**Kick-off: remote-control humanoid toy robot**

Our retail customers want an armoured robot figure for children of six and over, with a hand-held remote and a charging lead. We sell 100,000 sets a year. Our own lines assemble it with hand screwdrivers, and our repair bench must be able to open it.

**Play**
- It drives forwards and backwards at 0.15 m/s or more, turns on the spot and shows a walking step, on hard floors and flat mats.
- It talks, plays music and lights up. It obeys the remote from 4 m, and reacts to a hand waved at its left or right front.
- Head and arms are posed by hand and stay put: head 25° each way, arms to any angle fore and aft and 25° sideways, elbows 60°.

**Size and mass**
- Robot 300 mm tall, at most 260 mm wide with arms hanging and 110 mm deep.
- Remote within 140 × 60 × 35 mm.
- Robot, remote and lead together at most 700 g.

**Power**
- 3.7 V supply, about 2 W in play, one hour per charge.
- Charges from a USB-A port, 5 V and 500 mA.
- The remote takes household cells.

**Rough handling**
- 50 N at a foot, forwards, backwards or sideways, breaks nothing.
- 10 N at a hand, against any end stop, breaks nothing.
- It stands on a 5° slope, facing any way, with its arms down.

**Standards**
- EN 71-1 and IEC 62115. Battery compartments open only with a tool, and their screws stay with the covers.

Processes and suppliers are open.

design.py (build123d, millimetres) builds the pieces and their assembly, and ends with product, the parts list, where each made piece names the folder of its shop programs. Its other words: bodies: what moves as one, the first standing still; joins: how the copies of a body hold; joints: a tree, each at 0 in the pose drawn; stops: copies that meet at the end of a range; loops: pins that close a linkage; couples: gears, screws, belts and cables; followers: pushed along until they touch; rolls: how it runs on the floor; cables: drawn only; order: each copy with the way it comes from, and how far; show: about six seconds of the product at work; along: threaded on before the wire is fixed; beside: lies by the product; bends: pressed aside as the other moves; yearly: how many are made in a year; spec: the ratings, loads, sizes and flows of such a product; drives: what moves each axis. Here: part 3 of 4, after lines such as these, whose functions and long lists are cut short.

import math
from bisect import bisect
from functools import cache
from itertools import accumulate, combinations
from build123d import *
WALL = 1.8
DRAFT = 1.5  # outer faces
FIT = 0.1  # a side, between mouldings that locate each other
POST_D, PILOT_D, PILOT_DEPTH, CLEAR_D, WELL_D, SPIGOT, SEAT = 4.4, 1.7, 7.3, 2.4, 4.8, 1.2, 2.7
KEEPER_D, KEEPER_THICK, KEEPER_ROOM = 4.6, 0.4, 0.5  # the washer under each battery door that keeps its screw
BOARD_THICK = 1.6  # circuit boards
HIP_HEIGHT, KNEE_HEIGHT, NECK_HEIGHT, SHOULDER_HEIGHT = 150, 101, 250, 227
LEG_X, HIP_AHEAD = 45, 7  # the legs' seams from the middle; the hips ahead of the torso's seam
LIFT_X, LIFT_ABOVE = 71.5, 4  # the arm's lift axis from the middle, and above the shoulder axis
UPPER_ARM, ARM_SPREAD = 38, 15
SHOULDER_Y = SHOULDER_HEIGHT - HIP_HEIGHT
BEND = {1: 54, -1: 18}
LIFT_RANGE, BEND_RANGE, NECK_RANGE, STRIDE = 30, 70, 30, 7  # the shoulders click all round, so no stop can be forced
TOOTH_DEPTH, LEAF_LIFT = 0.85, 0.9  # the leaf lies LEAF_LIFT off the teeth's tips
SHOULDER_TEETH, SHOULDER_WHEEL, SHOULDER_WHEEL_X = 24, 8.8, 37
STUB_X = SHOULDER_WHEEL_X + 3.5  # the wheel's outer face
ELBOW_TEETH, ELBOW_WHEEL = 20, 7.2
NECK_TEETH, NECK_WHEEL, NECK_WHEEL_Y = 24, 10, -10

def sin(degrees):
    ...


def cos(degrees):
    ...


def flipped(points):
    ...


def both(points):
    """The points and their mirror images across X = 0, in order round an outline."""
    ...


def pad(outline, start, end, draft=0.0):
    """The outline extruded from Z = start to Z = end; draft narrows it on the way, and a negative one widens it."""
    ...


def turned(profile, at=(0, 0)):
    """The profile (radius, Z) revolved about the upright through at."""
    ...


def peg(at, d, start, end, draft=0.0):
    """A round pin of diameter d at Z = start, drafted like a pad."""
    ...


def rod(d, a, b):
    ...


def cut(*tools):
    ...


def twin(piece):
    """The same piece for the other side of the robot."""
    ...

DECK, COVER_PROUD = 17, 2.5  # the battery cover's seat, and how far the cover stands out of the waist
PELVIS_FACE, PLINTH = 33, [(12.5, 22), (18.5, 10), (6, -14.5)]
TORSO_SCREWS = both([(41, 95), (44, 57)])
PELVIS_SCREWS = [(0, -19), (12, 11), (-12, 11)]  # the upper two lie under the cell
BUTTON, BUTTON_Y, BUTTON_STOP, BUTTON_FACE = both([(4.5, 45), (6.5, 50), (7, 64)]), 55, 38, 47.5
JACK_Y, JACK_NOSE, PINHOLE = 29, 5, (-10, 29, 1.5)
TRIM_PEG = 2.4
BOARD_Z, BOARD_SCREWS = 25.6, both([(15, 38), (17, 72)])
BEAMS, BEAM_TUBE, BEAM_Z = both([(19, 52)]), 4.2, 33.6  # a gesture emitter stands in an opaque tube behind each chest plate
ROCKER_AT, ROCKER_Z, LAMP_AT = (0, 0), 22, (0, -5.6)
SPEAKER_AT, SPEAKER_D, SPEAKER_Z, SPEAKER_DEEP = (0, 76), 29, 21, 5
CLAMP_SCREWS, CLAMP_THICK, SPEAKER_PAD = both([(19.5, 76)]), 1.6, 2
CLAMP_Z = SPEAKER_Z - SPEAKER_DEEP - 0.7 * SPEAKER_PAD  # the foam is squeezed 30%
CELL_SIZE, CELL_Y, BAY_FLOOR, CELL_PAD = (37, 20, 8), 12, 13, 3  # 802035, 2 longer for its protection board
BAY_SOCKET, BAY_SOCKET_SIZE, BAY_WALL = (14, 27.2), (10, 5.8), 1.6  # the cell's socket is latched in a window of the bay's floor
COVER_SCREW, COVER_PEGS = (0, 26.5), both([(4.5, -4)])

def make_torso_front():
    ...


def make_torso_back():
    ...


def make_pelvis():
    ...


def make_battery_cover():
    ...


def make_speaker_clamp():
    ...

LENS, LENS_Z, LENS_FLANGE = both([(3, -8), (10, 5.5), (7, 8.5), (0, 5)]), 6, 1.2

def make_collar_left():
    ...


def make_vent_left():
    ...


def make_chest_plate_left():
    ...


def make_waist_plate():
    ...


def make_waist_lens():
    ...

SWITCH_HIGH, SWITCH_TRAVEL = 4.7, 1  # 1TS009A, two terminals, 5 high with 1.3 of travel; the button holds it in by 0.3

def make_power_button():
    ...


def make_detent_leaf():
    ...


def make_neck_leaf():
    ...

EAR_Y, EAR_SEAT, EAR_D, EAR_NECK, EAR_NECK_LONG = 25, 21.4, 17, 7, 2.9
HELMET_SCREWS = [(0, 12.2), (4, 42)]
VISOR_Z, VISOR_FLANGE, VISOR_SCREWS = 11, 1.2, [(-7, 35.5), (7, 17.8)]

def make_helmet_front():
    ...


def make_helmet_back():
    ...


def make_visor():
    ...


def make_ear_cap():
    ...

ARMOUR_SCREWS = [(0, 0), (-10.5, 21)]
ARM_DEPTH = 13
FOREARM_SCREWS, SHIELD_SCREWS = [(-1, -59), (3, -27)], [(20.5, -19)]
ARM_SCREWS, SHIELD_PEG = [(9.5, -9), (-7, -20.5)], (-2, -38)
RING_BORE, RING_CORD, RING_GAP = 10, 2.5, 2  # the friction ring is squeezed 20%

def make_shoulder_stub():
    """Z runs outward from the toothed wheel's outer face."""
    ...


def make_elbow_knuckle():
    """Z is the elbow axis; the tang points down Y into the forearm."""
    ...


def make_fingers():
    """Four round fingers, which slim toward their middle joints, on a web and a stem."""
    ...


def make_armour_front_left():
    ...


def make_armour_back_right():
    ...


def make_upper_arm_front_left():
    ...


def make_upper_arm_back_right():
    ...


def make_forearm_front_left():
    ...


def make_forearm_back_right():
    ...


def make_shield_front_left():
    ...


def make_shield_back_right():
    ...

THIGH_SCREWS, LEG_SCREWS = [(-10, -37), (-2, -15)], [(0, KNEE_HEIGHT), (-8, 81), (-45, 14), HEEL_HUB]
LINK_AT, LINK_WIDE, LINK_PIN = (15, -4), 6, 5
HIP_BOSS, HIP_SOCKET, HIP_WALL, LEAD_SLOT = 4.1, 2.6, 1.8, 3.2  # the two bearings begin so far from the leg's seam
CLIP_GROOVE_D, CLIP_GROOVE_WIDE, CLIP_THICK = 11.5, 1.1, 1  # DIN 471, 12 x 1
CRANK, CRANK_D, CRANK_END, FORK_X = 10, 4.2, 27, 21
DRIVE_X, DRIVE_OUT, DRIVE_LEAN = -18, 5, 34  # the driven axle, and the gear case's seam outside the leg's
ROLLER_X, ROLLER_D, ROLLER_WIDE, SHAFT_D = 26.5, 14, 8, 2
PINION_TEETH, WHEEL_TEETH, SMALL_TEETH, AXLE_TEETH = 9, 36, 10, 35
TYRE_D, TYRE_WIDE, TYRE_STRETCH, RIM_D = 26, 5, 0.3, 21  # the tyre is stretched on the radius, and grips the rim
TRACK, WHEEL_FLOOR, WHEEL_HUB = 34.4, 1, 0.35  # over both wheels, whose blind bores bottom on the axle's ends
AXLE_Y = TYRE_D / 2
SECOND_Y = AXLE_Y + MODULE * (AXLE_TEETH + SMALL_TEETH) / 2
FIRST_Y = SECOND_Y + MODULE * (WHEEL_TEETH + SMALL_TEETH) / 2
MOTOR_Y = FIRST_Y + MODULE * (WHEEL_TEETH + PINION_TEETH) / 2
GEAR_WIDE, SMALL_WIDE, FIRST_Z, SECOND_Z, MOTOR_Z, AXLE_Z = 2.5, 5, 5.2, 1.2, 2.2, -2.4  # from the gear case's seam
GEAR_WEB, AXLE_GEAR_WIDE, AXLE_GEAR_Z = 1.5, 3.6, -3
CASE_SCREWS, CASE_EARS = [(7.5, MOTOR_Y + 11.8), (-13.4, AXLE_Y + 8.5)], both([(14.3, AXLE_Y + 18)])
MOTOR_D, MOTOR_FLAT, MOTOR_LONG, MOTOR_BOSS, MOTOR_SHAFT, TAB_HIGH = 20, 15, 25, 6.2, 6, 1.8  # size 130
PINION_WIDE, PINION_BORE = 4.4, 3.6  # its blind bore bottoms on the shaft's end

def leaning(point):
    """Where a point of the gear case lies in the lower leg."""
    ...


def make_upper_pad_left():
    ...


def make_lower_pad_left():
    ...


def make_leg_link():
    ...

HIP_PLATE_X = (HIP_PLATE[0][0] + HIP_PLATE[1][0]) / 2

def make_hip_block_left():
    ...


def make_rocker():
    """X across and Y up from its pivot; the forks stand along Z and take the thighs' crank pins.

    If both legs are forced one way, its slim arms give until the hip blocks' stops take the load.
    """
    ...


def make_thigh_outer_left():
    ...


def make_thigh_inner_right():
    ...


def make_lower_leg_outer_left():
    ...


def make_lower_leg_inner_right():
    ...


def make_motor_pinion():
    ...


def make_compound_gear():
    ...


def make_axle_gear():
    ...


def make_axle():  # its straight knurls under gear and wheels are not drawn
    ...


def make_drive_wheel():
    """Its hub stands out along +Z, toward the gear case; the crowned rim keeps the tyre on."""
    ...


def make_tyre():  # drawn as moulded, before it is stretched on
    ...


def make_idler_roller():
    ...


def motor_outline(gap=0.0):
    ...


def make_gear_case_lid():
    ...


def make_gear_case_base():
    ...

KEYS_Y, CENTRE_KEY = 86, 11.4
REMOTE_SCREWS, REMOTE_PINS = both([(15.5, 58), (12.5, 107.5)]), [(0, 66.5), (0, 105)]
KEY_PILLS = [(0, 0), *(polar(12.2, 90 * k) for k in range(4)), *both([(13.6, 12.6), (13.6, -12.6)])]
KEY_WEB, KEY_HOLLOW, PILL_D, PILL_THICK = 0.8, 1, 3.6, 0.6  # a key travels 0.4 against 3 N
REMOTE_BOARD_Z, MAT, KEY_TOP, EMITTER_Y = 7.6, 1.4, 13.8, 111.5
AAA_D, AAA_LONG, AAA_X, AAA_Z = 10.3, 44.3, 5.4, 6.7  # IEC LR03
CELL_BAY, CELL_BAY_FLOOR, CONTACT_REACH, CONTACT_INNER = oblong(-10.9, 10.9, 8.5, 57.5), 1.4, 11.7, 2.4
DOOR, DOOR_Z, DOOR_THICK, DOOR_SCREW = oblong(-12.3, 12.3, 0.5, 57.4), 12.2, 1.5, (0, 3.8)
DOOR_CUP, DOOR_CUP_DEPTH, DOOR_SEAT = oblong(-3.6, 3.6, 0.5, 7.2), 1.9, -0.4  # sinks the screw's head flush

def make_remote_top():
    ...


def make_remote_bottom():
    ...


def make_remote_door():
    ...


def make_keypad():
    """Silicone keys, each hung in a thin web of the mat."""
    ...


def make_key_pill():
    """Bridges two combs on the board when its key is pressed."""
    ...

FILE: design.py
# ---------------------------------------------------------------- Mirrored pieces
def make_collar_right():
    return twin(make_collar_left())


def make_vent_right():
    return twin(make_vent_left())


def make_chest_plate_right():
    return twin(make_chest_plate_left())


def make_armour_front_right():
    return twin(make_armour_front_left())


def make_armour_back_left():
    return twin(make_armour_back_right())


def make_upper_arm_front_right():
    return twin(make_upper_arm_front_left())


def make_upper_arm_back_left():
    return twin(make_upper_arm_back_right())


def make_forearm_front_right():
    return twin(make_forearm_front_left())


def make_forearm_back_left():
    return twin(make_forearm_back_right())


def make_shield_front_right():
    return twin(make_shield_front_left())


def make_shield_back_left():
    return twin(make_shield_back_right())


def make_thigh_outer_right():
    return twin(make_thigh_outer_left())


def make_thigh_inner_left():
    return twin(make_thigh_inner_right())


def make_lower_leg_outer_right():
    return twin(make_lower_leg_outer_left())


def make_lower_leg_inner_left():
    return twin(make_lower_leg_inner_right())


def make_upper_pad_right():
    return twin(make_upper_pad_left())


def make_lower_pad_right():
    return twin(make_lower_pad_left())


def make_hip_block_right():
    return twin(make_hip_block_left())


# ---------------------------------------------------------------- Circuit boards
MAIN_BOARD = both([(12, 23), (22, 35), (22, 78)])
VISOR_BOARD = both([(10.5, 14.9), (13.2, 18), (13.2, 33), (10, 38.6)])
REMOTE_BOARD = both([(11, 63.5), (19, 70), (19, 101), (8, 104.5), (6, 108)])
SOCKETS = {"left motor": (-8.5, 31), "right motor": (8.5, 31), "lamp": (-17.5, 46), "speaker": (-17.5, 63)}
CELL_SOCKET, CELL_WAYS = (17, 46), 3
VISOR_SOCKET, VISOR_WAYS, SOCKET_PITCH, SOCKET_HIGH, PLUG_HIGH = (0, 74), 4, 2, 6, 8  # JST PH
SWITCH_AT, JACK_AT = (0, BUTTON_Y), (0, JACK_Y)
VISOR_PADS, REMOTE_PADS = (0, 29.3), {"plus": (-6, 66), "minus": (6, 66), "anode": (-4.5, 105.5), "cathode": (4.5, 105.5)}


def board(outline, holes, d):
    with BuildPart() as laminate:
        with BuildSketch():
            Polygon(*outline, align=None)
            with Locations(*holes):
                Circle(d / 2, mode=Mode.SUBTRACT)
        extrude(amount=BOARD_THICK)
    return laminate.part


def make_main_board():
    return board(MAIN_BOARD, BOARD_SCREWS, CLEAR_D)


def make_visor_board():
    return board(VISOR_BOARD, VISOR_SCREWS, CLEAR_D)


def make_remote_board():
    return board(REMOTE_BOARD, REMOTE_PINS, TRIM_PEG + 2 * FIT)


# ---------------------------------------------------------------- Bought parts
SCREW_D, SCREW_LONG, SCREW_PITCH = 2.2, 8, 1
LOW = (Align.CENTER, Align.CENTER, Align.MIN)


def revolved(*profile):
    with BuildPart() as part:
        with BuildSketch(Plane.XZ):
            Polygon(*profile, align=None)
        revolve(axis=Axis.Z)
    return part.part


def tapping_screw(head):
    with BuildPart() as screw:
        add(
            revolved(
                (0, -SCREW_LONG), (0.2, -SCREW_LONG), (SCREW_D / 2, 1.76 - SCREW_LONG), (SCREW_D / 2, 0), *head, (2.1, 1.06), (1.4, 1.83),
                (0, 1.83),
            )
        )
        with BuildSketch(Plane.XY.offset(0.85)):
            Rectangle(2.2, 0.5)
            Rectangle(0.5, 2.2)
        extrude(amount=1, mode=Mode.SUBTRACT)
    return screw.part


def make_screw():
    return tapping_screw([(2.1, 0)])


def make_washer_screw():
    return tapping_screw([(4.5, 0), (4.5, 0.6), (2.1, 0.6)])


def make_screw_keeper():
    """Grips the thread under a battery door, so that the screw stays with the door."""
    with BuildPart() as washer:
        Cylinder(KEEPER_D / 2, KEEPER_THICK, align=LOW)
        Cylinder(SCREW_D / 2 - 0.02, KEEPER_THICK, align=LOW, mode=Mode.SUBTRACT)
    return washer.part


def make_hip_clip():
    with BuildPart() as clip:
        with BuildSketch():
            with Locations((0, -0.4)):
                Circle(CLIP_GROOVE_D / 2 + 1.3)
            with Locations((2, 7.2), (-2, 7.2)):
                Circle(1.7)
                Circle(0.85, mode=Mode.SUBTRACT)
            Circle(CLIP_GROOVE_D / 2, mode=Mode.SUBTRACT)
            with Locations((0, 7)):
                Rectangle(1, 5, mode=Mode.SUBTRACT)
        extrude(amount=CLIP_THICK)
    return clip.part


def dowel(length):
    with BuildPart() as pin:
        Cylinder(SHAFT_D / 2, length, align=LOW)
        chamfer(pin.edges().filter_by(GeomType.CIRCLE), 0.2)
    return pin.part


def make_gear_shaft():
    return dowel(16)


def make_roller_pin():
    return dowel(20)


def make_friction_ring():
    with BuildPart() as ring:
        Torus((RING_BORE + RING_CORD) / 2, RING_CORD / 2)
    return ring.part


TAB_X, TAB_Z = 2.25, 1.7 - MOTOR_LONG


def make_motor_can():  # hot-melt glue over the tabs relieves the leads and is not drawn
    with BuildPart() as can:
        extrude(motor_outline(), MOTOR_LONG, dir=(0, 0, -1))
        add([peg((0, 0), 10, -MOTOR_LONG, -MOTOR_LONG - 2), peg((0, 0), MOTOR_BOSS, 0, 1.6)])
        with Locations((0, MOTOR_FLAT / 2, TAB_Z)):
            with Locations((-TAB_X, 0), (TAB_X, 0)):
                Box(1.5, 2 * TAB_HIGH, 0.3)  # solder tabs
            Box(3.2, 3, 1.6)  # suppressor
        cut(turned([(0, -26), (1.03, -26), (1.03, -20), (6.5, -20), (6.5, -4), (1.03, -4), (1.03, 2), (0, 2)]))
    return can.part


def make_motor_rotor():
    return revolved((0, -25.9), (1, -25.9), (1, -19.9), (6.2, -19.9), (6.2, -4.1), (1, -4.1), (1, MOTOR_SHAFT), (0, MOTOR_SHAFT))


def make_cell():
    with BuildPart() as pouch:
        Box(*CELL_SIZE, align=LOW)
        fillet(pouch.edges().filter_by(Axis.X), 1.5)
    return pouch.part


def make_cell_pad():
    with BuildPart() as foam:
        Box(18, 14, CELL_PAD, align=LOW)  # the cover's ribs squeeze it by a third
    return foam.part


def make_speaker_pad():
    with BuildPart() as foam:
        Cylinder(6, SPEAKER_PAD, align=LOW)
    return foam.part


GRIP_Y, GRIP_LONG, GRIP_D = -8, 6, 17.8


def make_cable_grip():
    """Is squeezed in the neck and holds the visor's wires in its slit."""
    with BuildPart() as grip:
        Cylinder(GRIP_D / 2, GRIP_LONG, align=LOW)
        Box(4.6, 0.85, GRIP_LONG, align=LOW, mode=Mode.SUBTRACT)
    return grip.part


def make_speaker():
    r = SPEAKER_D / 2
    return revolved((0, -SPEAKER_DEEP), (6.5, -SPEAKER_DEEP), (6.5, -3), (r - 2, -2), (r, -2), (r, 0), (r - 1.5, 0), (4, -1.3), (0, -0.6))


def make_switch_body():
    with BuildPart() as body:
        Box(6, 6, 3.5, align=LOW)
        cut(turned([(0, 1.6 - SWITCH_TRAVEL), (2.3, 1.6 - SWITCH_TRAVEL), (2.3, 2.7), (1.8, 2.7), (1.8, 4), (0, 4)]))
    return body.part


def make_switch_plunger():
    return revolved((0, 1.6), (2.25, 1.6), (2.25, 2.4), (1.75, 2.4), (1.75, SWITCH_HIGH), (0, SWITCH_HIGH))


def make_charge_jack():
    with BuildPart() as jack:
        Box(7, 7, 6.5, align=LOW)
        Cylinder(JACK_NOSE / 2, 10.6, align=LOW)
        cut(turned([(0.35, 2), (1.35, 2), (1.35, 11), (0, 11), (0, 9.5), (0.35, 9.5)]))  # for a 2.5 x 0.7 barrel plug
    return jack.part


def lamp(d, high, legs=4):
    with BuildPart() as led:
        Cylinder(d / 2, high, align=LOW)
        fillet(led.edges().sort_by(Axis.Z)[-1], d / 2 - 0.15)
        Cylinder(d / 2 + 0.4, 1, align=LOW)
        with Locations((-1.25, 0, -legs / 2), (1.25, 0, -legs / 2)):
            Box(0.5, 0.5, legs)
    return led.part


def make_waist_lamp():
    return lamp(3, 5.2)


def make_emitter():
    return lamp(5, 8.6)


def make_gesture_emitter():
    return lamp(3, 5.2, BEAM_Z - BOARD_Z)


def socket(ways):
    with BuildPart() as housing:
        wide = SOCKET_PITCH * ways + 1.9
        Box(wide, 4.5, SOCKET_HIGH, align=LOW)
        with Locations((0, 0, 1.5)):
            Box(wide - 1, 3.5, SOCKET_HIGH, align=LOW, mode=Mode.SUBTRACT)
        with Locations((0, -2, 2.5)):
            Box(1.2, 1, SOCKET_HIGH, align=LOW, mode=Mode.SUBTRACT)  # keyway
    return housing.part


def plug(ways):
    with BuildPart() as housing:
        wide = SOCKET_PITCH * ways + 1.9
        with Locations((0, 0, 1.5)):
            Box(wide - 1, 3.54, PLUG_HIGH - 1.5, align=LOW)  # held by friction
        with Locations((0, 0, PLUG_HIGH - 1)):
            Box(wide, 4.5, 1, align=LOW)
        with Locations((0, -1.9, 2.8)):
            Box(1, 0.7, 4.5, align=LOW)  # key
    return housing.part


def make_socket():
    return socket(2)


def make_plug():
    return plug(2)


def make_cell_socket():
    return socket(CELL_WAYS)


def make_cell_plug():
    return plug(CELL_WAYS)


BAY_SOCKET_LONG, BAY_PLUG_DEPTH = 10, 5  # below the bay's floor


def make_bay_socket():
    """Is pushed through the floor from inside: its flange takes the pull of the plug, and two latches the push."""
    wide, thick = BAY_SOCKET_SIZE
    with BuildPart() as housing:
        with Locations((0, 0, -BAY_SOCKET_LONG)):
            Box(wide, thick, BAY_SOCKET_LONG + 2, align=LOW)
        with Locations((0, 0, -BAY_WALL - 1)):
            Box(wide + 3, thick + 2, 1, align=LOW)
        with BuildSketch(Plane.XZ):
            Polygon(*both([(wide / 2 + 0.5, 0.05), (wide / 2 + 0.5, 0.4), (wide / 2, 2)]), align=None)
        extrude(amount=1.5, both=True)
        with Locations((0, 0, -BAY_PLUG_DEPTH)):
            Box(wide - 1.6, thick - 1.6, 10, align=LOW, mode=Mode.SUBTRACT)
        with Locations((0, 0, 1 - BAY_PLUG_DEPTH)):
            Box(1.2, thick - 0.8, 10, align=LOW, mode=Mode.SUBTRACT)  # keyway
    return housing.part


def make_bay_plug():
    wide, thick = (size - 1.6 for size in BAY_SOCKET_SIZE)
    with BuildPart() as housing:
        with Locations((0, 0, -BAY_PLUG_DEPTH)):
            Box(wide, thick + 0.04, BAY_PLUG_DEPTH + PLUG_HIGH, align=LOW)  # held by friction
        with Locations((0, 0, PLUG_HIGH - 1.2)):
            Box(wide + 1.6, thick + 1.2, 1.2, align=LOW)  # finger grip
        with Locations((0, -thick / 2, 1.3 - BAY_PLUG_DEPTH)):
            Box(1, 0.7, 6, align=LOW)  # key
    return housing.part


def make_visor_socket():
    return socket(VISOR_WAYS)


def make_visor_plug():
    return plug(VISOR_WAYS)


def make_remote_cell():
    r = AAA_D / 2
    return revolved((0, 0), (r - 0.4, 0), (r, 0.5), (r, 42.6), (r - 0.4, 43.1), (1.85, 43.1), (1.85, AAA_LONG), (0, AAA_LONG))


CONTACT, CONTACT_DIMPLE, BARB = 0.4, 0.8, 0.04  # the barbs bite 0.3 into the plastic, and are drawn only touching it
CONTACT_SPRING = CELL_BAY[2][1] - CELL_BAY[0][1] - AAA_LONG - CONTACT_DIMPLE


def cell_contact(x0, x1, way, *tips):
    """A plate from X = x0 to x1, barbed at the bay's floor, which lies against way along Y; a dimple or a conical spring at each tip (X, height)."""
    with BuildPart() as contact:
        low, edges = way * (CELL_BAY_FLOOR - AAA_Z), []
        for x, out in ((x0, -1), (x1, 1)):
            root, point = x - out * 0.2, x + out * BARB
            edges.append([(root, low), (point, low + way * 0.8), (point, low + way * 2.8), (root, low + way * 2.8), (root, -low)])
        add(pad(edges[0] + edges[1][::-1], 0, CONTACT))
        for x, high in tips:
            add(turned([(0, 0), (2.8, 0), (2.8, CONTACT), (1.6, high), (0, high)], (x, 0)))
    return contact.part


def make_bridge_contact():
    return cell_contact(-CONTACT_REACH, CONTACT_REACH, -1, (-AAA_X, CONTACT_SPRING), (AAA_X, CONTACT_DIMPLE))

def make_plus_contact():
    return cell_contact(AAA_X - CONTACT_REACH, AAA_X - CONTACT_INNER, 1, (0, CONTACT_DIMPLE))


def make_minus_contact():
    return cell_contact(CONTACT_INNER - AAA_X, CONTACT_REACH - AAA_X, 1, (0, CONTACT_SPRING))


def make_usb_plug():
    with BuildPart() as usb:
        Box(16, 22, 8, align=LOW)
        fillet(usb.edges().filter_by(Axis.Y), 2)
        add(rod(5, (0, 10, 4), (0, 18, 4)))
        with Locations((0, -17, 4)):
            Box(12, 12, 4.5)  # USB-A shell
        with Locations((0, -19, 4.8)):
            Box(11.2, 9, 2.1, mode=Mode.SUBTRACT)
    return usb.part


def make_barrel_plug():
    """An angled plug; the lead leaves through a ribbed tail along Z."""
    with BuildPart() as angled:
        ribs = [(r, z + rise) for z in (1, 3, 5) for r, rise in ((1.8, 0), (2.6, 0), (2.6, 1), (1.8, 1))]
        add(revolved((0, 0), (1.8, 0), *ribs, (1.8, 7), (3, 7), (3, 19), (0, 19)))
        add([rod(7, (3.5, 0, 19), (-8, 0, 19)), rod(2.5, (-8, 0, 19), (-17, 0, 19))])
    return angled.part


# ---------------------------------------------------------------- Places
BEHIND = Rot(0, 180, 0)
TORSO = Pos(0, 0, HIP_HEIGHT) * Rot(90, 0, 0)
HEAD = Pos(0, 0, NECK_HEIGHT) * Rot(90, 0, 0)
SIDES = {1: "left", -1: "right"}
SHOULDER = {s: TORSO * Pos(0, SHOULDER_Y) * Pos(s * LIFT_X, LIFT_ABOVE) for s in SIDES}
ARM = {s: SHOULDER[s] * Rot(0, 0, s * ARM_SPREAD) for s in SIDES}
ELBOW = {s: ARM[s] * Pos(0, -UPPER_ARM) * Rot(-BEND[s], 0, 0) for s in SIDES}
FOOT = {s: Pos(s * LEG_X, -HIP_AHEAD, 0) * Location(Plane.YZ) for s in SIDES}
HIP = {s: FOOT[s] * Pos(0, HIP_HEIGHT) for s in SIDES}
REMOTE = Pos(84, -84, 0) * Rot(0, 0, -18) * Rot(90 - DRAFT, 0, 0)
TURNED = {1: Location(), -1: BEHIND}
DRIVE = {s: FOOT[s] * Pos(DRIVE_X, AXLE_Y) * Rot(0, 0, -DRIVE_LEAN) * TURNED[s] * Pos(0, -AXLE_Y, DRIVE_OUT) for s in SIDES}
AXLE = {s: DRIVE[s] * Pos(0, AXLE_Y, AXLE_Z) for s in SIDES}
MOTOR = {s: DRIVE[s] * Pos(0, MOTOR_Y, MOTOR_Z) for s in SIDES}
WHEELS = [AXLE[s] * TURNED[w] * Pos(Z=(TYRE_WIDE - TRACK) / 2) for s in SIDES for w in (1, -1)]
IDLERS = [FOOT[s] * Pos(ROLLER_X, ROLLER_D / 2) for s in SIDES]
BACK = TORSO * BEHIND
BOARD = TORSO * Pos(Z=BOARD_Z) * BEHIND
ROCKER = TORSO * Pos(*ROCKER_AT, ROCKER_Z) * BEHIND
CLAMP = BACK * Pos(*SPEAKER_AT, CLAMP_Z) * BEHIND
CELL_SOCKET_AT, BAY_SOCKET_AT = BOARD * Pos(*CELL_SOCKET, BOARD_THICK), BACK * Pos(*BAY_SOCKET, BAY_FLOOR)
SWITCH = TORSO * Pos(*SWITCH_AT, BOARD_Z)
VISOR_BOARD_AT = HEAD * Pos(Z=VISOR_Z - BOARD_THICK)
REMOTE_BOARD_AT = REMOTE * Pos(Z=REMOTE_BOARD_Z) * BEHIND
REMOTE_BACK = REMOTE * BEHIND
KEEPERS = [BACK * Pos(*COVER_SCREW, DECK + KEEPER_ROOM - KEEPER_THICK), REMOTE_BACK * Pos(*DOOR_SCREW, DOOR_Z - DOOR_CUP_DEPTH - KEEPER_ROOM)]
UPWARD, DOWNWARD = Rot(-90, 0, 0), Rot(90, 0, 0)  # Z turned to Y, and to -Y
LEAVES = [TORSO * Pos(s * SHOULDER_WHEEL_X, SHOULDER_Y + SHOULDER_WHEEL + LEAF_LIFT) * UPWARD for s in SIDES]
LEAVES += [ARM[s] * Pos(0, ELBOW_WHEEL + LEAF_LIFT - UPPER_ARM) * UPWARD for s in SIDES]
LEAD = Pos(150, -70, 0) * Rot(0, 0, -10)  # the charging lead, coiled and unplugged


def driven(frame, points, turned=BEHIND, seat=SEAT):
    """The places of screws whose heads lie on the turned side of a seam."""
    return [frame * Pos(*p) * turned * Pos(Z=seat) for p in points]


def sided(points, s):
    return points if s > 0 else flipped(points)


SCREWS = {
    "torso": driven(TORSO, TORSO_SCREWS + PELVIS_SCREWS),
    "board": driven(TORSO * Pos(Z=BOARD_Z), BOARD_SCREWS, seat=BOARD_THICK),
    "clamp": driven(BACK * Pos(Z=CLAMP_Z), CLAMP_SCREWS, seat=CLAMP_THICK),
    "cover": driven(BACK * Pos(Z=DECK), [COVER_SCREW], Location(), WALL),
    "helmet": driven(HEAD, HELMET_SCREWS),
    "visor": driven(HEAD * Pos(Z=VISOR_Z), VISOR_SCREWS, seat=BOARD_THICK),
    "remote": driven(REMOTE, REMOTE_SCREWS),
    "door": driven(REMOTE_BACK * Pos(Z=DOOR_Z), [DOOR_SCREW], Location(), DOOR_SEAT),
}
for s, side in SIDES.items():
    SCREWS |= {
        f"{side} armour": driven(SHOULDER[s], sided(ARMOUR_SCREWS, s)),
        f"{side} upper arm": driven(ARM[s], sided(ARM_SCREWS, s)),
        f"{side} forearm": driven(ELBOW[s], sided(FOREARM_SCREWS, s)),
        f"{side} shield": driven(ELBOW[s], sided(SHIELD_SCREWS, s)),
        f"{side} thigh": driven(HIP[s], THIGH_SCREWS, TURNED[-s]),
        f"{side} lower leg": driven(FOOT[s], LEG_SCREWS, TURNED[-s]),
        f"{side} gear case": driven(DRIVE[s], CASE_SCREWS),
    }

if __name__ == "__main__":
    screw, washer_screw, leaf, ear, stub, knuckle, fingers, ring = make_screw(), make_washer_screw(), make_detent_leaf(), make_ear_cap(), make_shoulder_stub(), make_elbow_knuckle(), make_fingers(), make_friction_ring()
    lid, base, can, rotor, pinion, gear, axle_gear, shaft = make_gear_case_lid(), make_gear_case_base(), make_motor_can(), make_motor_rotor(), make_motor_pinion(), make_compound_gear(), make_axle_gear(), make_gear_shaft()
    axle, wheel, tyre, roller, pin, link = make_axle(), make_drive_wheel(), make_tyre(), make_idler_roller(), make_roller_pin(), make_leg_link()
    small_socket, small_plug, beam, keeper, clip = make_socket(), make_plug(), make_gesture_emitter(), make_screw_keeper(), make_hip_clip()
    remote_cell, pill = make_remote_cell(), make_key_pill()
    assembly = Compound(children=[
        TORSO * make_torso_front(),  # Torso front-1
        BACK * make_torso_back(),  # Torso back-1
        TORSO * make_pelvis(),  # Pelvis-1
        TORSO * make_collar_left(),  # Collar left-1
        TORSO * make_collar_right(),  # Collar right-1
        TORSO * make_vent_left(),  # Vent left-1
        TORSO * make_vent_right(),  # Vent right-1
        TORSO * make_chest_plate_left(),  # Chest plate left-1
        TORSO * make_chest_plate_right(),  # Chest plate right-1
        TORSO * Pos(0, BUTTON_Y, BUTTON_STOP - 1.2) * make_power_button(),  # Power button-1
        TORSO * Pos(Z=PELVIS_FACE) * make_waist_plate(),  # Waist plate-1
        TORSO * Pos(Z=PELVIS_FACE + LENS_Z) * make_waist_lens(),  # Waist lens-1
        TORSO * Pos(*LAMP_AT, PELVIS_FACE - WALL - 1) * make_waist_lamp(),  # Waist lamp-1
        ROCKER * make_rocker(),  # Rocker-1
        BOARD * make_main_board(),  # Main board-1
        SWITCH * make_switch_body(),  # Switch body-1
        SWITCH * make_switch_plunger(),  # Switch plunger-1
        TORSO * Pos(*JACK_AT, BOARD_Z) * make_charge_jack(),  # Charge jack-1
        *[BOARD * Pos(*p, BOARD_THICK) * small_socket for p in SOCKETS.values()],  # Socket
        *[BOARD * Pos(*p, BOARD_THICK) * small_plug for p in SOCKETS.values()],  # Plug
        *[TORSO * Pos(*p, BEAM_Z) * beam for p in BEAMS],  # Gesture emitter
        CELL_SOCKET_AT * make_cell_socket(),  # Cell socket-1
        CELL_SOCKET_AT * make_cell_plug(),  # Cell plug-1
        BAY_SOCKET_AT * make_bay_socket(),  # Bay socket-1
        BAY_SOCKET_AT * make_bay_plug(),  # Bay plug-1
        BOARD * Pos(*VISOR_SOCKET, BOARD_THICK) * make_visor_socket(),  # Visor socket-1
        BOARD * Pos(*VISOR_SOCKET, BOARD_THICK) * make_visor_plug(),  # Visor plug-1
        BACK * Pos(*SPEAKER_AT, SPEAKER_Z) * make_speaker(),  # Speaker-1
        BACK * Pos(*SPEAKER_AT, CLAMP_Z) * make_speaker_pad(),  # Speaker pad-1
        CLAMP * make_speaker_clamp(),  # Speaker clamp-1
        BACK * Pos(0, CELL_Y, BAY_FLOOR) * make_cell(),  # Cell-1
        BACK * Pos(0, CELL_Y, BAY_FLOOR + CELL_SIZE[2]) * make_cell_pad(),  # Cell pad-1
        BACK * Pos(Z=DECK) * make_battery_cover(),  # Battery cover-1
        *[place * leaf for place in LEAVES],  # Detent leaf
        HEAD * Pos(0, NECK_WHEEL_Y, NECK_WHEEL + LEAF_LIFT) * make_neck_leaf(),  # Neck leaf-1
        HEAD * make_helmet_front(),  # Helmet front-1
        HEAD * BEHIND * make_helmet_back(),  # Helmet back-1
        HEAD * Pos(Z=VISOR_Z) * make_visor(),  # Visor-1
        VISOR_BOARD_AT * make_visor_board(),  # Visor board-1
        HEAD * Pos(Y=GRIP_Y) * UPWARD * make_cable_grip(),  # Cable grip-1
        *[HEAD * Pos(s * EAR_SEAT, EAR_Y) * Rot(0, s * 90, 0) * ear for s in SIDES],  # Ear cap
        *[TORSO * Pos(s * STUB_X, SHOULDER_Y) * Rot(45, 0, 0) * Rot(0, s * 90, 0) * stub for s in SIDES],  # Shoulder stub
        SHOULDER[1] * make_armour_front_left(),  # Armour front left-1
        SHOULDER[1] * BEHIND * make_armour_back_left(),  # Armour back left-1
        SHOULDER[-1] * make_armour_front_right(),  # Armour front right-1
        SHOULDER[-1] * BEHIND * make_armour_back_right(),  # Armour back right-1
        *[ARM[s] * Pos(Z=ARM_DEPTH - 0.5 + RING_GAP / 2) * ring for s in SIDES],  # Friction ring
        ARM[1] * make_upper_arm_front_left(),  # Upper arm front left-1
        ARM[1] * BEHIND * make_upper_arm_back_left(),  # Upper arm back left-1
        ARM[-1] * make_upper_arm_front_right(),  # Upper arm front right-1
        ARM[-1] * BEHIND * make_upper_arm_back_right(),  # Upper arm back right-1
        *[ELBOW[s] * Rot(0, 90, 0) * knuckle for s in SIDES],  # Elbow knuckle
        ELBOW[1] * make_forearm_front_left(),  # Forearm front left-1
        ELBOW[1] * BEHIND * make_forearm_back_left(),  # Forearm back left-1
        ELBOW[-1] * make_forearm_front_right(),  # Forearm front right-1
        ELBOW[-1] * BEHIND * make_forearm_back_right(),  # Forearm back right-1
        ELBOW[1] * make_shield_front_left(),  # Shield front left-1
        ELBOW[1] * BEHIND * make_shield_back_left(),  # Shield back left-1
        ELBOW[-1] * make_shield_front_right(),  # Shield front right-1
        ELBOW[-1] * BEHIND * make_shield_back_right(),  # Shield back right-1
        *[ELBOW[s] * TURNED[s] * fingers for s in SIDES],  # Fingers
        HIP[1] * Pos(Z=HIP_PLATE_X - LEG_X) * make_hip_block_left(),  # Hip block left-1
        HIP[-1] * BEHIND * Pos(Z=HIP_PLATE_X - LEG_X) * make_hip_block_right(),  # Hip block right-1
        *[HIP[s] * TURNED[s] * Pos(Z=FIT - HIP_BOSS) * Rot(0, 0, 180) * clip for s in SIDES],  # Hip clip
        HIP[1] * make_thigh_outer_left(),  # Thigh outer left-1
        HIP[1] * BEHIND * make_thigh_inner_left(),  # Thigh inner left-1
        HIP[-1] * BEHIND * make_thigh_outer_right(),  # Thigh outer right-1
        HIP[-1] * make_thigh_inner_right(),  # Thigh inner right-1
        HIP[1] * make_upper_pad_left(),  # Upper pad left-1
        HIP[1] * make_lower_pad_left(),  # Lower pad left-1
        HIP[-1] * BEHIND * make_upper_pad_right(),  # Upper pad right-1
        HIP[-1] * BEHIND * make_lower_pad_right(),  # Lower pad right-1
        *[HIP[s] * Pos(*LINK_AT) * link for s in SIDES],  # Leg link
        FOOT[1] * make_lower_leg_outer_left(),  # Lower leg outer left-1
        FOOT[1] * BEHIND * make_lower_leg_inner_left(),  # Lower leg inner left-1
        FOOT[-1] * BEHIND * make_lower_leg_outer_right(),  # Lower leg outer right-1
        FOOT[-1] * make_lower_leg_inner_right(),  # Lower leg inner right-1
        *[DRIVE[s] * lid for s in SIDES],  # Gear case lid
        *[DRIVE[s] * BEHIND * base for s in SIDES],  # Gear case base
        *[MOTOR[s] * can for s in SIDES],  # Motor can
        *[MOTOR[s] * rotor for s in SIDES],  # Motor rotor
        *[MOTOR[s] * Pos(Z=MOTOR_SHAFT - PINION_BORE) * pinion for s in SIDES],  # Motor pinion
        *[DRIVE[s] * Pos(0, y, z) * gear for s in SIDES for y, z in ((FIRST_Y, FIRST_Z), (SECOND_Y, SECOND_Z))],  # Compound gear
        *[DRIVE[s] * Pos(0, y, z) * shaft for s in SIDES for y, z in ((FIRST_Y, -6.3), (SECOND_Y, -8.3))],  # Gear shaft
        *[DRIVE[s] * Pos(0, AXLE_Y, AXLE_GEAR_Z) * axle_gear for s in SIDES],  # Axle gear
        *[AXLE[s] * axle for s in SIDES],  # Axle
        *[place * wheel for place in WHEELS],  # Drive wheel
        *[place * tyre for place in WHEELS],  # Tyre
        *[place * roller for place in IDLERS],  # Idler roller
        *[place * Pos(Z=-10) * pin for place in IDLERS],  # Roller pin
        ROCKER * Pos(Z=4.2) * washer_screw,  # Washer screw-1
        *[place * keeper for place in KEEPERS],  # Screw keeper
        *[place * screw for group in SCREWS.values() for place in group],  # Screw
        REMOTE * make_remote_top(),  # Remote top-1
        REMOTE_BACK * make_remote_bottom(),  # Remote bottom-1
        REMOTE_BACK * Pos(Z=DOOR_Z) * make_remote_door(),  # Remote door-1
        REMOTE * Pos(0, KEYS_Y, REMOTE_BOARD_Z) * make_keypad(),  # Keypad-1
        *[REMOTE * Pos(x, KEYS_Y + y, REMOTE_BOARD_Z + KEY_HOLLOW) * pill for x, y in KEY_PILLS],  # Key pill
        REMOTE_BOARD_AT * make_remote_board(),  # Remote board-1
        REMOTE * Pos(0, EMITTER_Y) * UPWARD * make_emitter(),  # Emitter-1
        REMOTE_BACK * Pos(-AAA_X, CELL_BAY[0][1] + CONTACT_SPRING, AAA_Z) * UPWARD * remote_cell,  # Remote cell-1
        REMOTE_BACK * Pos(AAA_X, CELL_BAY[2][1] - CONTACT_SPRING, AAA_Z) * DOWNWARD * remote_cell,  # Remote cell-2
        REMOTE_BACK * Pos(0, CELL_BAY[0][1], AAA_Z) * UPWARD * make_bridge_contact(),  # Bridge contact-1
        REMOTE_BACK * Pos(-AAA_X, CELL_BAY[2][1], AAA_Z) * DOWNWARD * make_plus_contact(),  # Plus contact-1
        REMOTE_BACK * Pos(AAA_X, CELL_BAY[2][1], AAA_Z) * DOWNWARD * make_minus_contact(),  # Minus contact-1
        LEAD * make_usb_plug(),  # USB plug-1
        LEAD * Pos(-16, 14, 3.5) * DOWNWARD * make_barrel_plug(),  # Barrel plug-1
    ])


# ---------------------------------------------------------------- Product
ORANGE, BLACK, GREY, WHITE = "#ff6410 plastic", "#17171a plastic", "#6f7075 plastic", "#f2f0ec plastic"
ACETAL = "acetal (POM)"


def made(finish, material, *names):
    return {name: {"folder": name.lower().replace(" ", "_"), "material": material, "finish": finish} for name in names}


def bought(name, finish, grams, **more):
    return {"bought": name, "finish": finish, "grams": grams, **more}


def handed(*names):
    return [f"{name} {side}" for name in names for side in SIDES.values()]


def copies(name, *numbers):
    return [f"{name}-{k}" for k in numbers]


def ones(*names):
    return [f"{name}-1" for name in names]


def screws(*groups):
    owners = [group for group, places in SCREWS.items() for _ in places]
    return [f"Screw-{k}" for k, owner in enumerate(owners, 1) if owner in groups]


def at(frame, *point):
    return [round(v, 3) for v in (frame * Pos(*point)).position]


def way(frame, *direction):
    return [round(b - a, 5) for a, b in zip(frame.position, (frame * Pos(*direction)).position)]


def hinge(name, on, moves, frame, axis, **more):
    return {"name": name, "type": "hinge", "on": on, "moves": moves, "at": at(frame, 0, 0, 0), "axis": way(frame, *axis), **more}


def put(names, frame=Location(), direction=(0, 0, 1), travel=60):
    return {"put": names, "from": way(frame, *direction), "travel": travel}


def group(name, *steps):
    return {"group": name, "steps": list(steps)}


def first(*names):
    return {"put": list(names)}


MOTOR_NAME = "brushed DC motor, size 130, 3.7 V 2 W, 8000 rpm loaded, with knurled shaft and 100 nF suppressor"
SWITCH_NAME = "long-travel tact switch 1TS009A, 6 x 6 x 5, 12 V 50 mA, 1.6 N, self-returning"
PIECES = {
    **made(ORANGE, "ABS", "Torso front", "Torso back", "Battery cover", "Helmet front", "Helmet back", "Ear cap", "Elbow knuckle"),
    **made(
        ORANGE, "ABS",
        *handed(
            "Armour front", "Armour back", "Forearm front", "Forearm back", "Thigh outer", "Thigh inner", "Lower leg outer",
            "Lower leg inner",
        ),
    ),
    **made(BLACK, "ABS", "Pelvis", "Power button", "Fingers", "Speaker clamp", "Drive wheel"),
    **made(BLACK, "ABS", *handed("Collar", "Upper arm front", "Upper arm back", "Upper pad", "Lower pad")),
    **made(BLACK, "PA6-GF30", *handed("Hip block")),
    **made(GREY, "ABS", "Waist plate", "Remote top", "Remote bottom", "Remote door", *handed("Shield front", "Shield back")),
    **made("#46474c plastic", "ABS", *handed("Vent")),
    **made("#46474c plastic", "PC", *handed("Chest plate")),  # smoked: dark to the eye, clear to the gesture emitters' infrared
    **made("#27359e plastic", "PC", "Visor", "Waist lens"),  # tinted, lit from behind
    **made(WHITE, ACETAL, "Leg link", "Rocker", "Motor pinion", "Compound gear", "Axle gear"),
    **made(BLACK, ACETAL, "Detent leaf", "Neck leaf", "Shoulder stub", "Idler roller", "Gear case lid", "Gear case base"),
    **made("black rubber", "TPE", "Tyre"),
    **made("#6fd3d6 plastic", "silicone", "Keypad"),
    **made("nickel", "cold-heading steel C10C", "Axle"),
    **made("green", "FR4", "Main board", "Visor board", "Remote board"),
    "Screw": {"bought": "TAPPING 2.2x8"},
    "Washer screw": bought(
        "tapping screw 2.2 x 8 with 9 mm washer head", "zinc steel", 0.5, material="steel",
        threads=[{"male": True, "d": SCREW_D, "pitch": -SCREW_PITCH, "from": [0, 0, 0], "to": [0, 0, -SCREW_LONG]}],
    ),
    "Screw keeper": bought("nylon retaining washer for a 2.2 screw, 4.6 x 0.4", WHITE, 0.01, material="PA6"),
    "Hip clip": bought("circlip DIN 471 12 x 1", "blackened steel", 0.5, material="spring steel", flexible=True),
    "Gear shaft": {"bought": "ISO2338 2x16"},
    "Roller pin": {"bought": "ISO2338 2x20"},
    "Friction ring": {"bought": f"ORING {RING_BORE}x{RING_CORD}"},
    "Motor can": bought(MOTOR_NAME, "zinc steel", 12),
    "Motor rotor": bought(MOTOR_NAME, "steel", 5),
    "Cell": bought("lithium polymer cell 802035, 3.7 V 550 mAh, with protection circuit, thermistor and lead", "aluminium", 11),
    "Cell pad": bought("self-adhesive foam pad 18 x 14 x 3", "black rubber", 0.1, material="foam"),
    "Speaker pad": bought("self-adhesive foam pad 12 x 2", "black rubber", 0.05, material="foam"),
    "Cable grip": bought("slit foam plug 17.8 x 6, cable clamp", "black rubber", 0.1, material="foam"),
    "Speaker": bought("speaker 29 mm, 8 ohm 0.5 W", "zinc steel", 6),
    "Switch body": bought(SWITCH_NAME, BLACK, 0.2),
    "Switch plunger": bought(SWITCH_NAME, BLACK, 0.05),
    "Charge jack": bought("upright DC jack 2.5 x 0.7, 5 V 0.5 A", BLACK, 0.8),
    "Socket": bought("JST PH header B2B-PH-K, 2 ways, 2 A", WHITE, 0.15, material="PA6"),
    "Plug": bought("JST PH plug PHR-2, 2 ways, 2 A", WHITE, 0.15, material="PA6"),
    "Cell socket": bought("JST PH header B3B-PH-K, 3 ways, 2 A", WHITE, 0.2, material="PA6"),
    "Cell plug": bought("JST PH plug PHR-3, 3 ways, 2 A", WHITE, 0.2, material="PA6"),
    "Bay socket": bought("wire-to-wire socket with panel latches, crimped, 3 ways, 3 A", BLACK, 0.5, material="PA6"),
    "Bay plug": bought("wire-to-wire plug, crimped, 3 ways, 3 A", BLACK, 0.4, material="PA6"),
    "Visor socket": bought("JST PH header B4B-PH-K, 4 ways, 2 A", WHITE, 0.3, material="PA6"),
    "Visor plug": bought("JST PH plug PHR-4, 4 ways, 2 A", WHITE, 0.3, material="PA6"),
    "Waist lamp": bought("green LED 3 mm, 525 nm, 3 V 20 mA", "#30d060 plastic", 0.15),
    "Emitter": bought("infrared LED 5 mm, 940 nm, 1.3 V 100 mA", "clear", 0.3),
    "Gesture emitter": bought("infrared LED 3 mm, 940 nm, 1.3 V 50 mA", "clear", 0.15),
    "Key pill": bought("conductive carbon pill 3.6 x 0.6, 12 V 30 mA", "black rubber", 0.01, material="silicone"),
    "Remote cell": {"bought": "CELL AAA"},
    "Bridge contact": bought("barbed AAA dual battery contact with conical spring, 7 mm free", "nickel", 0.8, material="spring steel"),
    "Plus contact": bought("barbed AAA battery contact, plus, with solder lug", "nickel", 0.3, material="spring steel"),
    "Minus contact": bought("barbed AAA battery contact with solder lug and conical spring, 7 mm free", "nickel", 0.4, material="spring steel"),
    "USB plug": bought("USB-A plug of the charging lead, 5 V 0.5 A", BLACK, 6),
    "Barrel plug": bought("angled DC plug 2.5 x 0.7 of the charging lead, 5 V 0.5 A", BLACK, 2),
}
PIECES["Detent leaf"]["flexible"] = PIECES["Neck leaf"]["flexible"] = True

X_AXIS, Y_AXIS, Z_AXIS, BACKWARD = (1, 0, 0), (0, 1, 0), (0, 0, 1), (0, 0, -1)
BODIES = {
    "torso": ones("Torso front", "Torso back", "Pelvis"),
    "head": ones(
        "Helmet front", "Helmet back", "Visor", "Visor board", "Cable grip",
    ) + copies("Ear cap", 1, 2) + screws("helmet", "visor"),
    "button": ones("Power button"),
    "plunger": ones("Switch plunger"),
    "rocker": ones("Rocker"),
}
STROKE = {"type": "slide", "on": "torso", "at": at(SWITCH, 0, 0, 0), "axis": way(TORSO, *BACKWARD), "range": [0, SWITCH_TRAVEL]}
JOINTS = [
    hinge("neck", "torso", "head", HEAD, Y_AXIS, range=[-NECK_RANGE, NECK_RANGE], holds_by=["Neck leaf-1", "Helmet front-1"]),
    {"name": "power", "moves": "button", **STROKE, "holds_by": "hand"},
    {"name": "switch", "moves": "plunger", **STROKE},
]
STOPS = [{"joint": "neck", "at": end, "between": ones("Helmet back", "Torso back")} for end in (-NECK_RANGE, NECK_RANGE)]
# The button ends its stroke on the plunger, when that has bottomed in the switch
STOPS += [
    {"joint": "power", "at": 0, "between": ones("Power button", "Torso front")},
    {"joint": "power", "at": SWITCH_TRAVEL, "between": ones("Power button", "Switch plunger")},
]
JOINS = [[f"{trim_name}-1", "Torso front-1", "glue"] for trim_name in handed("Collar", "Vent", "Chest plate")]
JOINS += [
    ["Waist plate-1", "Pelvis-1", "glue"], ["Waist lens-1", "Waist plate-1", "glue"], ["Waist lamp-1", "Pelvis-1", "glue"],
    ["Cell pad-1", "Cell-1", "glue"], ["Cable grip-1", "Helmet front-1", "clamp"],
]
JOINS += [["Speaker pad-1", "Speaker clamp-1", "glue"], ["Bay socket-1", "Torso back-1", "snap"]]
JOINS += [[keeper, screw, "press"] for keeper, screw in zip(copies("Screw keeper", 1, 2), screws("cover", "door"))]
CONTACTS = ones("Bridge contact", "Plus contact", "Minus contact")
JOINS += [[contact, "Remote bottom-1", "press"] for contact in CONTACTS]
PILL_COPIES = copies("Key pill", *range(1, len(KEY_PILLS) + 1))
JOINS += [[pill, "Keypad-1", "glue"] for pill in PILL_COPIES]  # the pills are laid in the mould and bond as the keypad cures
SOCKET_COPIES, PLUG_COPIES = copies("Socket", 1, 2, 3, 4) + ones("Cell socket", "Visor socket"), copies("Plug", 1, 2, 3, 4) + ones("Cell plug", "Visor plug")
JOINS += [[part, "Main board-1", "solder"] for part in SOCKET_COPIES + ones("Switch body", "Charge jack") + copies("Gesture emitter", 1, 2)]
# The plugs hold by their contacts and a friction lock, and pull out by hand
JOINS += [[a, b, "press"] for a, b in zip(PLUG_COPIES + ones("Bay plug"), SOCKET_COPIES + ones("Bay socket"))]
LOOPS, COUPLES, DRIVES, ORDER, BENDS = [], [], [], [], [["Neck leaf-1", "Helmet front-1"]]

for k, (s, side) in enumerate(SIDES.items(), 1):
    one = lambda name: f"{name} {side}-1"
    own = lambda name: f"{name}-{k}"
    two = lambda name: copies(name, 2 * k - 1, 2 * k)
    shoulder, arm, forearm_body, thigh_name, leg, link_name = (
        f"{side} {name}" for name in ("shoulder", "upper arm", "forearm", "thigh", "lower leg", "link")
    )
    elbow_leaf = f"Detent leaf-{k + 2}"
    BODIES |= {
        shoulder: [one("Armour front"), one("Armour back"), own("Shoulder stub"), own("Friction ring"), *screws(f"{side} armour")],
        arm: [one("Upper arm front"), one("Upper arm back"), elbow_leaf, *screws(arm)],
        forearm_body: [
            one("Forearm front"), one("Forearm back"), one("Shield front"), one("Shield back"), own("Elbow knuckle"), own("Fingers"),
            *screws(forearm_body, f"{side} shield"),
        ],
        thigh_name: [one("Thigh outer"), one("Thigh inner"), one("Upper pad"), one("Lower pad"), *screws(thigh_name)],
        link_name: [own("Leg link")],
        leg: [
            one("Lower leg outer"), one("Lower leg inner"), own("Gear case lid"), own("Gear case base"), own("Motor can"),
            *two("Gear shaft"), own("Roller pin"), *screws(leg, f"{side} gear case"),
        ],
        f"{side} axle": [own("Axle"), own("Axle gear"), *two("Drive wheel"), *two("Tyre")],
        f"{side} second gear": two("Compound gear")[1:],
        f"{side} first gear": two("Compound gear")[:1],
        f"{side} rotor": [own("Motor rotor"), own("Motor pinion")],
        f"{side} heel roller": [own("Idler roller")],
    }
    JOINTS += [
        hinge(
            f"{side} swing", "torso", shoulder, TORSO * Pos(s * STUB_X, SHOULDER_Y), (-1, 0, 0),
            holds_by=[own("Detent leaf"), own("Shoulder stub")],
        ),
        hinge(
            f"{side} lift", shoulder, arm, ARM[s], (0, 0, s), range=[0, LIFT_RANGE],
            holds_by=[own("Friction ring"), one("Upper arm front")],
        ),
        hinge(
            f"{side} elbow", arm, forearm_body, ELBOW[s], (-1, 0, 0), range=[-BEND[s], BEND_RANGE - BEND[s]],
            holds_by=[elbow_leaf, own("Elbow knuckle")],
        ),
        # The pull of the feet swings the hips, and the rocker keeps the torso between them
        hinge(f"{side} hip", "torso", thigh_name, HIP[s], BACKWARD, range=[-STRIDE, STRIDE], holds_by="load"),
        hinge(f"{side} knee", thigh_name, leg, FOOT[s] * Pos(0, KNEE_HEIGHT), BACKWARD),
        hinge(link_name, "torso", link_name, HIP[s] * Pos(*LINK_AT), BACKWARD),
        hinge(f"{side} wheel", leg, f"{side} axle", FOOT[s] * Pos(DRIVE_X, AXLE_Y), Z_AXIS),
        *(
            hinge(f"{side} {name}", leg, f"{side} {name}", FOOT[s] * Pos(*leaning((0, y)), s * DRIVE_OUT), Z_AXIS)
            for name, y in (("second gear", SECOND_Y), ("first gear", FIRST_Y), ("rotor", MOTOR_Y))
        ),
        hinge(f"{side} heel roller", leg, f"{side} heel roller", IDLERS[k - 1], Z_AXIS),
    ]
    STOPS += [{"joint": f"{side} lift", "at": end, "between": [one("Upper arm back"), one("Armour back")]} for end in (0, LIFT_RANGE)]
    STOPS += [
        {"joint": f"{side} elbow", "at": end - BEND[s], "between": [one(f"Forearm {face}"), one(f"Upper arm {face}")]}
        for end, face in ((0, "back"), (BEND_RANGE, "front"))
    ]
    STOPS += [{"joint": f"{side} hip", "at": end, "between": [one("Thigh inner"), one("Hip block")]} for end in (-STRIDE, STRIDE)]
    LOOPS += [
        {"between": [link_name, leg], "at": at(FOOT[s], LINK_AT[0], KNEE_HEIGHT + LINK_AT[1], 0), "axis": X_AXIS},
        {
            "between": ["rocker", thigh_name], "type": "slot", "at": at(TORSO, s * FORK_X, 0, HIP_AHEAD + CRANK), "axis": X_AXIS,
            "along": (s * CRANK / FORK_X, 1, 0),
        },
    ]
    COUPLES += [
        {
            "follows": f"{side} second gear", "drive": f"{side} wheel", "ratio": -AXLE_TEETH / SMALL_TEETH,
            "between": [two("Compound gear")[1], own("Axle gear")],
        },
        {
            "follows": f"{side} first gear", "drive": f"{side} second gear", "ratio": -WHEEL_TEETH / SMALL_TEETH,
            "between": two("Compound gear"),
        },
        {
            "follows": f"{side} rotor", "drive": f"{side} first gear", "ratio": -WHEEL_TEETH / PINION_TEETH,
            "between": [own("Motor pinion"), two("Compound gear")[0]],
        },
    ]
    # 0.6 mN m at 8000 rpm, 1.8 mN m at the bridge's limit of 0.6 A, through 50.4 : 1 at 70%. Starting takes 3 mN m; the tyres slip at 19.
    DRIVES.append({"joint": f"{side} wheel", "by": [own("Motor can"), own("Motor rotor")], "rated": 0.02, "peak": 0.06, "speed": 950})
    BENDS += [[own("Detent leaf"), own("Shoulder stub")], [elbow_leaf, own("Elbow knuckle")]]
    JOINS += [[one(name), one("Thigh outer"), "glue"] for name in ("Upper pad", "Lower pad")]
    JOINS += [
        [own("Motor pinion"), own("Motor rotor"), "press"],
        *([part, own("Axle"), "press"] for part in [own("Axle gear"), *two("Drive wheel")]),
        *([a, b, "press"] for a, b in zip(two("Tyre"), two("Drive wheel"))),
    ]
    ORDER += [
        group(f"{side} motor", first(own("Motor can"), own("Motor rotor")), put([own("Motor pinion")], DRIVE[s], travel=10)),
        group(f"{side} axle", first(own("Axle")), put([own("Axle gear")], DRIVE[s], travel=25)),
        *(group(f"wheel {n}", first(f"Drive wheel-{n}"), put([f"Tyre-{n}"], DRIVE[s], travel=8)) for n in (2 * k - 1, 2 * k)),
        group(
            f"{side} drive", first(own("Gear case base")), put(two("Gear shaft"), DRIVE[s], travel=20),
            put([f"@{side} axle"], DRIVE[s], travel=30), put([f"@{side} motor"], DRIVE[s], travel=35),
            put(two("Compound gear")[1:], DRIVE[s], travel=25), put(two("Compound gear")[:1], DRIVE[s], travel=25),
            put([own("Gear case lid")], DRIVE[s], travel=25), put(screws(f"{side} gear case"), DRIVE[s], BACKWARD, 35),
            put([f"@wheel {2 * k - 1}"], DRIVE[s], BACKWARD, 15), put([f"@wheel {2 * k}"], DRIVE[s], travel=15),
        ),
        group(f"{side} outer thigh", first(one("Thigh outer")), put([one("Upper pad"), one("Lower pad")], DRIVE[s], travel=20)),
        group(f"{side} hip", first(one("Hip block")), put([one("Thigh inner")], DRIVE[s], travel=35), put([own("Hip clip")], DRIVE[s], travel=15)),
        # The motor's lead is laid into the two open outer halves; its plug drops through the hip's journal as that comes down
        group(
            f"{side} leg", first(one("Lower leg outer")), put([own("Roller pin")], DRIVE[s], BACKWARD, 25),
            put([own("Idler roller")], DRIVE[s], BACKWARD, 20), put([f"@{side} outer thigh"], DRIVE[s], BACKWARD, 30),
            put([own("Leg link")], DRIVE[s], BACKWARD, 20), put([f"@{side} drive"], DRIVE[s], BACKWARD, 35),
            put([f"@{side} hip"], DRIVE[s], BACKWARD, 30), put(screws(thigh_name), DRIVE[s], BACKWARD, 40),
            put([one("Lower leg inner")], DRIVE[s], BACKWARD, 35), put(screws(leg), DRIVE[s], BACKWARD, 40),
        ),
        group(
            f"{side} limb", first(one("Upper arm front")), put([own("Elbow knuckle")], ARM[s], BACKWARD, 35),
            put([elbow_leaf], ARM[s], BACKWARD, 25), put([one("Upper arm back")], ARM[s], BACKWARD, 30),
            put(screws(arm), ARM[s], BACKWARD, 25),
            put([one("Forearm front")], ELBOW[s], travel=20), put([own("Fingers")], ELBOW[s], BACKWARD, 20),
            put([one("Forearm back")], ELBOW[s], BACKWARD, 20), put(screws(forearm_body), ELBOW[s], BACKWARD, 25),
            put([one("Shield front")], ELBOW[s], travel=25), put([one("Shield back")], ELBOW[s], BACKWARD, 25),
            put(screws(f"{side} shield"), ELBOW[s], BACKWARD, 25),
        ),
        group(
            f"{side} arm", first(one("Armour front")), put([own("Friction ring")], ARM[s], BACKWARD, 25),
            put([f"@{side} limb"], ARM[s], BACKWARD, 40),
            put([own("Shoulder stub")], ARM[s], BACKWARD, 30), put([one("Armour back")], ARM[s], BACKWARD, 25),
            put(screws(f"{side} armour"), ARM[s], BACKWARD, 30),
        ),
    ]
JOINTS.append(hinge("rocker", "torso", "rocker", ROCKER, Z_AXIS))

ORDER += [
    group(
        "head", first("Helmet front-1"), put(ones("Visor"), HEAD, BACKWARD, 30), put(ones("Visor board"), HEAD, BACKWARD, 20),
        put(screws("visor"), HEAD, BACKWARD, 20),
        put(copies("Ear cap", 1, 2) + ones("Cable grip"), HEAD, BACKWARD, 15), put(ones("Helmet back"), HEAD, BACKWARD, 15),
        put(screws("helmet"), HEAD, BACKWARD, 35),
    ),

    group(
        "board", first("Main board-1"), put(SOCKET_COPIES, BOARD, travel=10), put(ones("Switch body", "Switch plunger"), TORSO, travel=10),
        put(ones("Charge jack") + copies("Gesture emitter", 1, 2), TORSO, travel=10),
    ),
    group("waist plate", first("Waist plate-1"), put(ones("Waist lens"), TORSO, BACKWARD, 15)),
    group(
        "pelvis", first("Pelvis-1"), put(["@waist plate"], TORSO, travel=10), put(ones("Waist lamp"), TORSO, BACKWARD, 40),
        put(ones("Rocker"), TORSO, BACKWARD, 30), put(ones("Washer screw"), TORSO, BACKWARD, 30),
    ),
    group("clamp", first("Speaker clamp-1"), put(ones("Speaker pad"), BACK, travel=10)),
    group(
        "back", first("Torso back-1"), put(ones("Speaker"), TORSO, travel=25), put(["@clamp"], TORSO, travel=25),
        put(screws("clamp"), TORSO, travel=25), put(ones("Bay socket"), TORSO, travel=20),
    ),
    group("cover", first("Battery cover-1"), put(screws("cover"), BACK, travel=15), put(["Screw keeper-1"], TORSO, travel=10)),
    group("keypad", first("Keypad-1"), put(PILL_COPIES, REMOTE_BACK, travel=5)),
    group("remote bottom", first("Remote bottom-1"), put(CONTACTS, REMOTE_BACK, travel=15)),
    group(
        "remote", first("Remote top-1"), put(["@keypad"], REMOTE_BACK, travel=20), put(ones("Remote board"), REMOTE_BACK, travel=15),
        put(ones("Emitter"), REMOTE_BACK, travel=10), put(["@remote bottom"], REMOTE_BACK, travel=15),
        put(screws("remote"), REMOTE_BACK, travel=20), put(copies("Remote cell", 1, 2), REMOTE_BACK, travel=15),
        put(["Screw keeper-2"], REMOTE_BACK, travel=10),
        {"put": ones("Remote door"), "path": [way(REMOTE_BACK, 0, -1.8, 0), way(REMOTE_BACK, 0, 0, 10)]},
        put(screws("door"), REMOTE_BACK, travel=10),
    ),
    first("Torso front-1"),
    put(ones(*handed("Vent", "Chest plate")), TORSO, travel=30),
    put(ones(*handed("Collar")), TORSO, travel=40),
    put(ones("Power button"), TORSO, BACKWARD),
    put(["@board"], TORSO, BACKWARD),
    put(screws("board"), TORSO, BACKWARD),
    put(["@pelvis"], TORSO, (0, -1, 0), 30),
    put(["@left leg", "@right leg"], TORSO, BACKWARD, 100),
    put(ones("Neck leaf"), TORSO, BACKWARD, 20),
    put(["@head"], TORSO, BACKWARD, 40),
    put(["@left arm", "@right arm"], TORSO, BACKWARD, 100),
    put(copies("Detent leaf", 1, 2), TORSO, BACKWARD, 20),
    put(PLUG_COPIES, TORSO, BACKWARD, 40),  # the back's two leads are long enough for it to wait beside the open chest
    put(["@back"], TORSO, BACKWARD, 50),
    put(screws("torso"), TORSO, BACKWARD, 40),
    put(ones("Cell"), TORSO, BACKWARD, 25),
    put(ones("Bay plug"), TORSO, BACKWARD, 20),
    put(ones("Cell pad"), TORSO, BACKWARD, 20),
    put(["@cover"], TORSO, BACKWARD, 20),
    put(["@remote"], direction=(0, -1, 0), travel=40),
    put(ones("USB plug", "Barrel plug"), travel=20),
]


def wires(d, colours, *stops):
    """Wires side by side. Each stop: body, frame, point, the way they run there (None: toward their neighbours), and their spacing."""
    cables = []
    for k, colour in enumerate(colours):
        points = [
            at(frame, *(p + (k - (len(colours) - 1) / 2) * step for p, step in zip(point, spacing)))
            for _, frame, point, _, spacing in stops
        ]
        runs = [(Vector(b) - Vector(a)).normalized() for a, b in zip(points, points[1:])]
        ways = [Vector(way(stop[1], *stop[3])) if stop[3] else runs[n - 1] + runs[n] for n, stop in enumerate(stops)]
        cables.append(
            {
                "d": d, "finish": f"{colour} plastic",
                "through": [[stop[0], p, [round(v, 3) for v in w.normalized()]] for stop, p, w in zip(stops, points, ways)],
            }
        )
    return cables


def along(body, frame, spacing, *points):
    return [(body, frame, point, None, spacing) for point in points]


def from_plug(place):
    return [("torso", BOARD, (*place, BOARD_THICK + PLUG_HIGH), Z_AXIS, ROW)]


def service_loop(s):
    """A turn and a half of slack in a flank of the chest."""
    return [(s * (27 + 11 * sin(60 * k)), 52 + 11 * cos(60 * k), 7 - k) for k in range(10)]


# Supply rails, drivers and wiring
#   5 V, 0.3 A: USB lead > charge jack > diode > TP4056 charger, which watches the cell's thermistor > cell.
#   3.7 V, 1.7 A peak: protected cell > crimped plug and socket under the cover > three 26 AWG wires, 140 long > resettable fuse > main board.
#     It carries the motors' bridges, the voice chip and an ATtiny1616, which sleeps until the button is pressed.
#     Left and right motor, 0.25 A running: a bridge of four MOSFETs each, 26 AWG pair through the hip's axis and the knee. The controller's
#       comparators watch a shunt under each bridge and chop at 0.6 A, which is 1.2 W in a locked 2 W motor; after a second it switches off.
#     Speaker, 0.45 A peak: voice chip with 170 s of speech and music, through a third bridge; 28 AWG pair, 150 long.
#     Waist lamp, 10 mA: controller pin, 28 AWG pair. Left and right gesture emitter, 16 mA each: a controller pin each, pulsed in turn.
#     Visor lamp and infrared receiver, 20 mA: one MOSFET and controller pins, four 30 AWG wires through the neck.
#     Power button: controller input, which stops the motors, as the stop key and the charging plug do. Undriven, the bridges brake.
#   3 V, 0.1 A pulsed: two AAA cells > 28 AWG pair, 80 long > polarity guard on the remote board > infrared emitter.
PAIR, CELL_LEAD, ROW = ("red", "black"), ("red", "black", "yellow"), (-SOCKET_PITCH, 0, 0)
REMOTE_SLACK = [(0, 62, 3), (0, 72, 6.5), (0, 92, 7), (0, 97, 2.5), (0, 92, -1.5), (0, 70, -2)]  # folded behind the board
CABLES = []
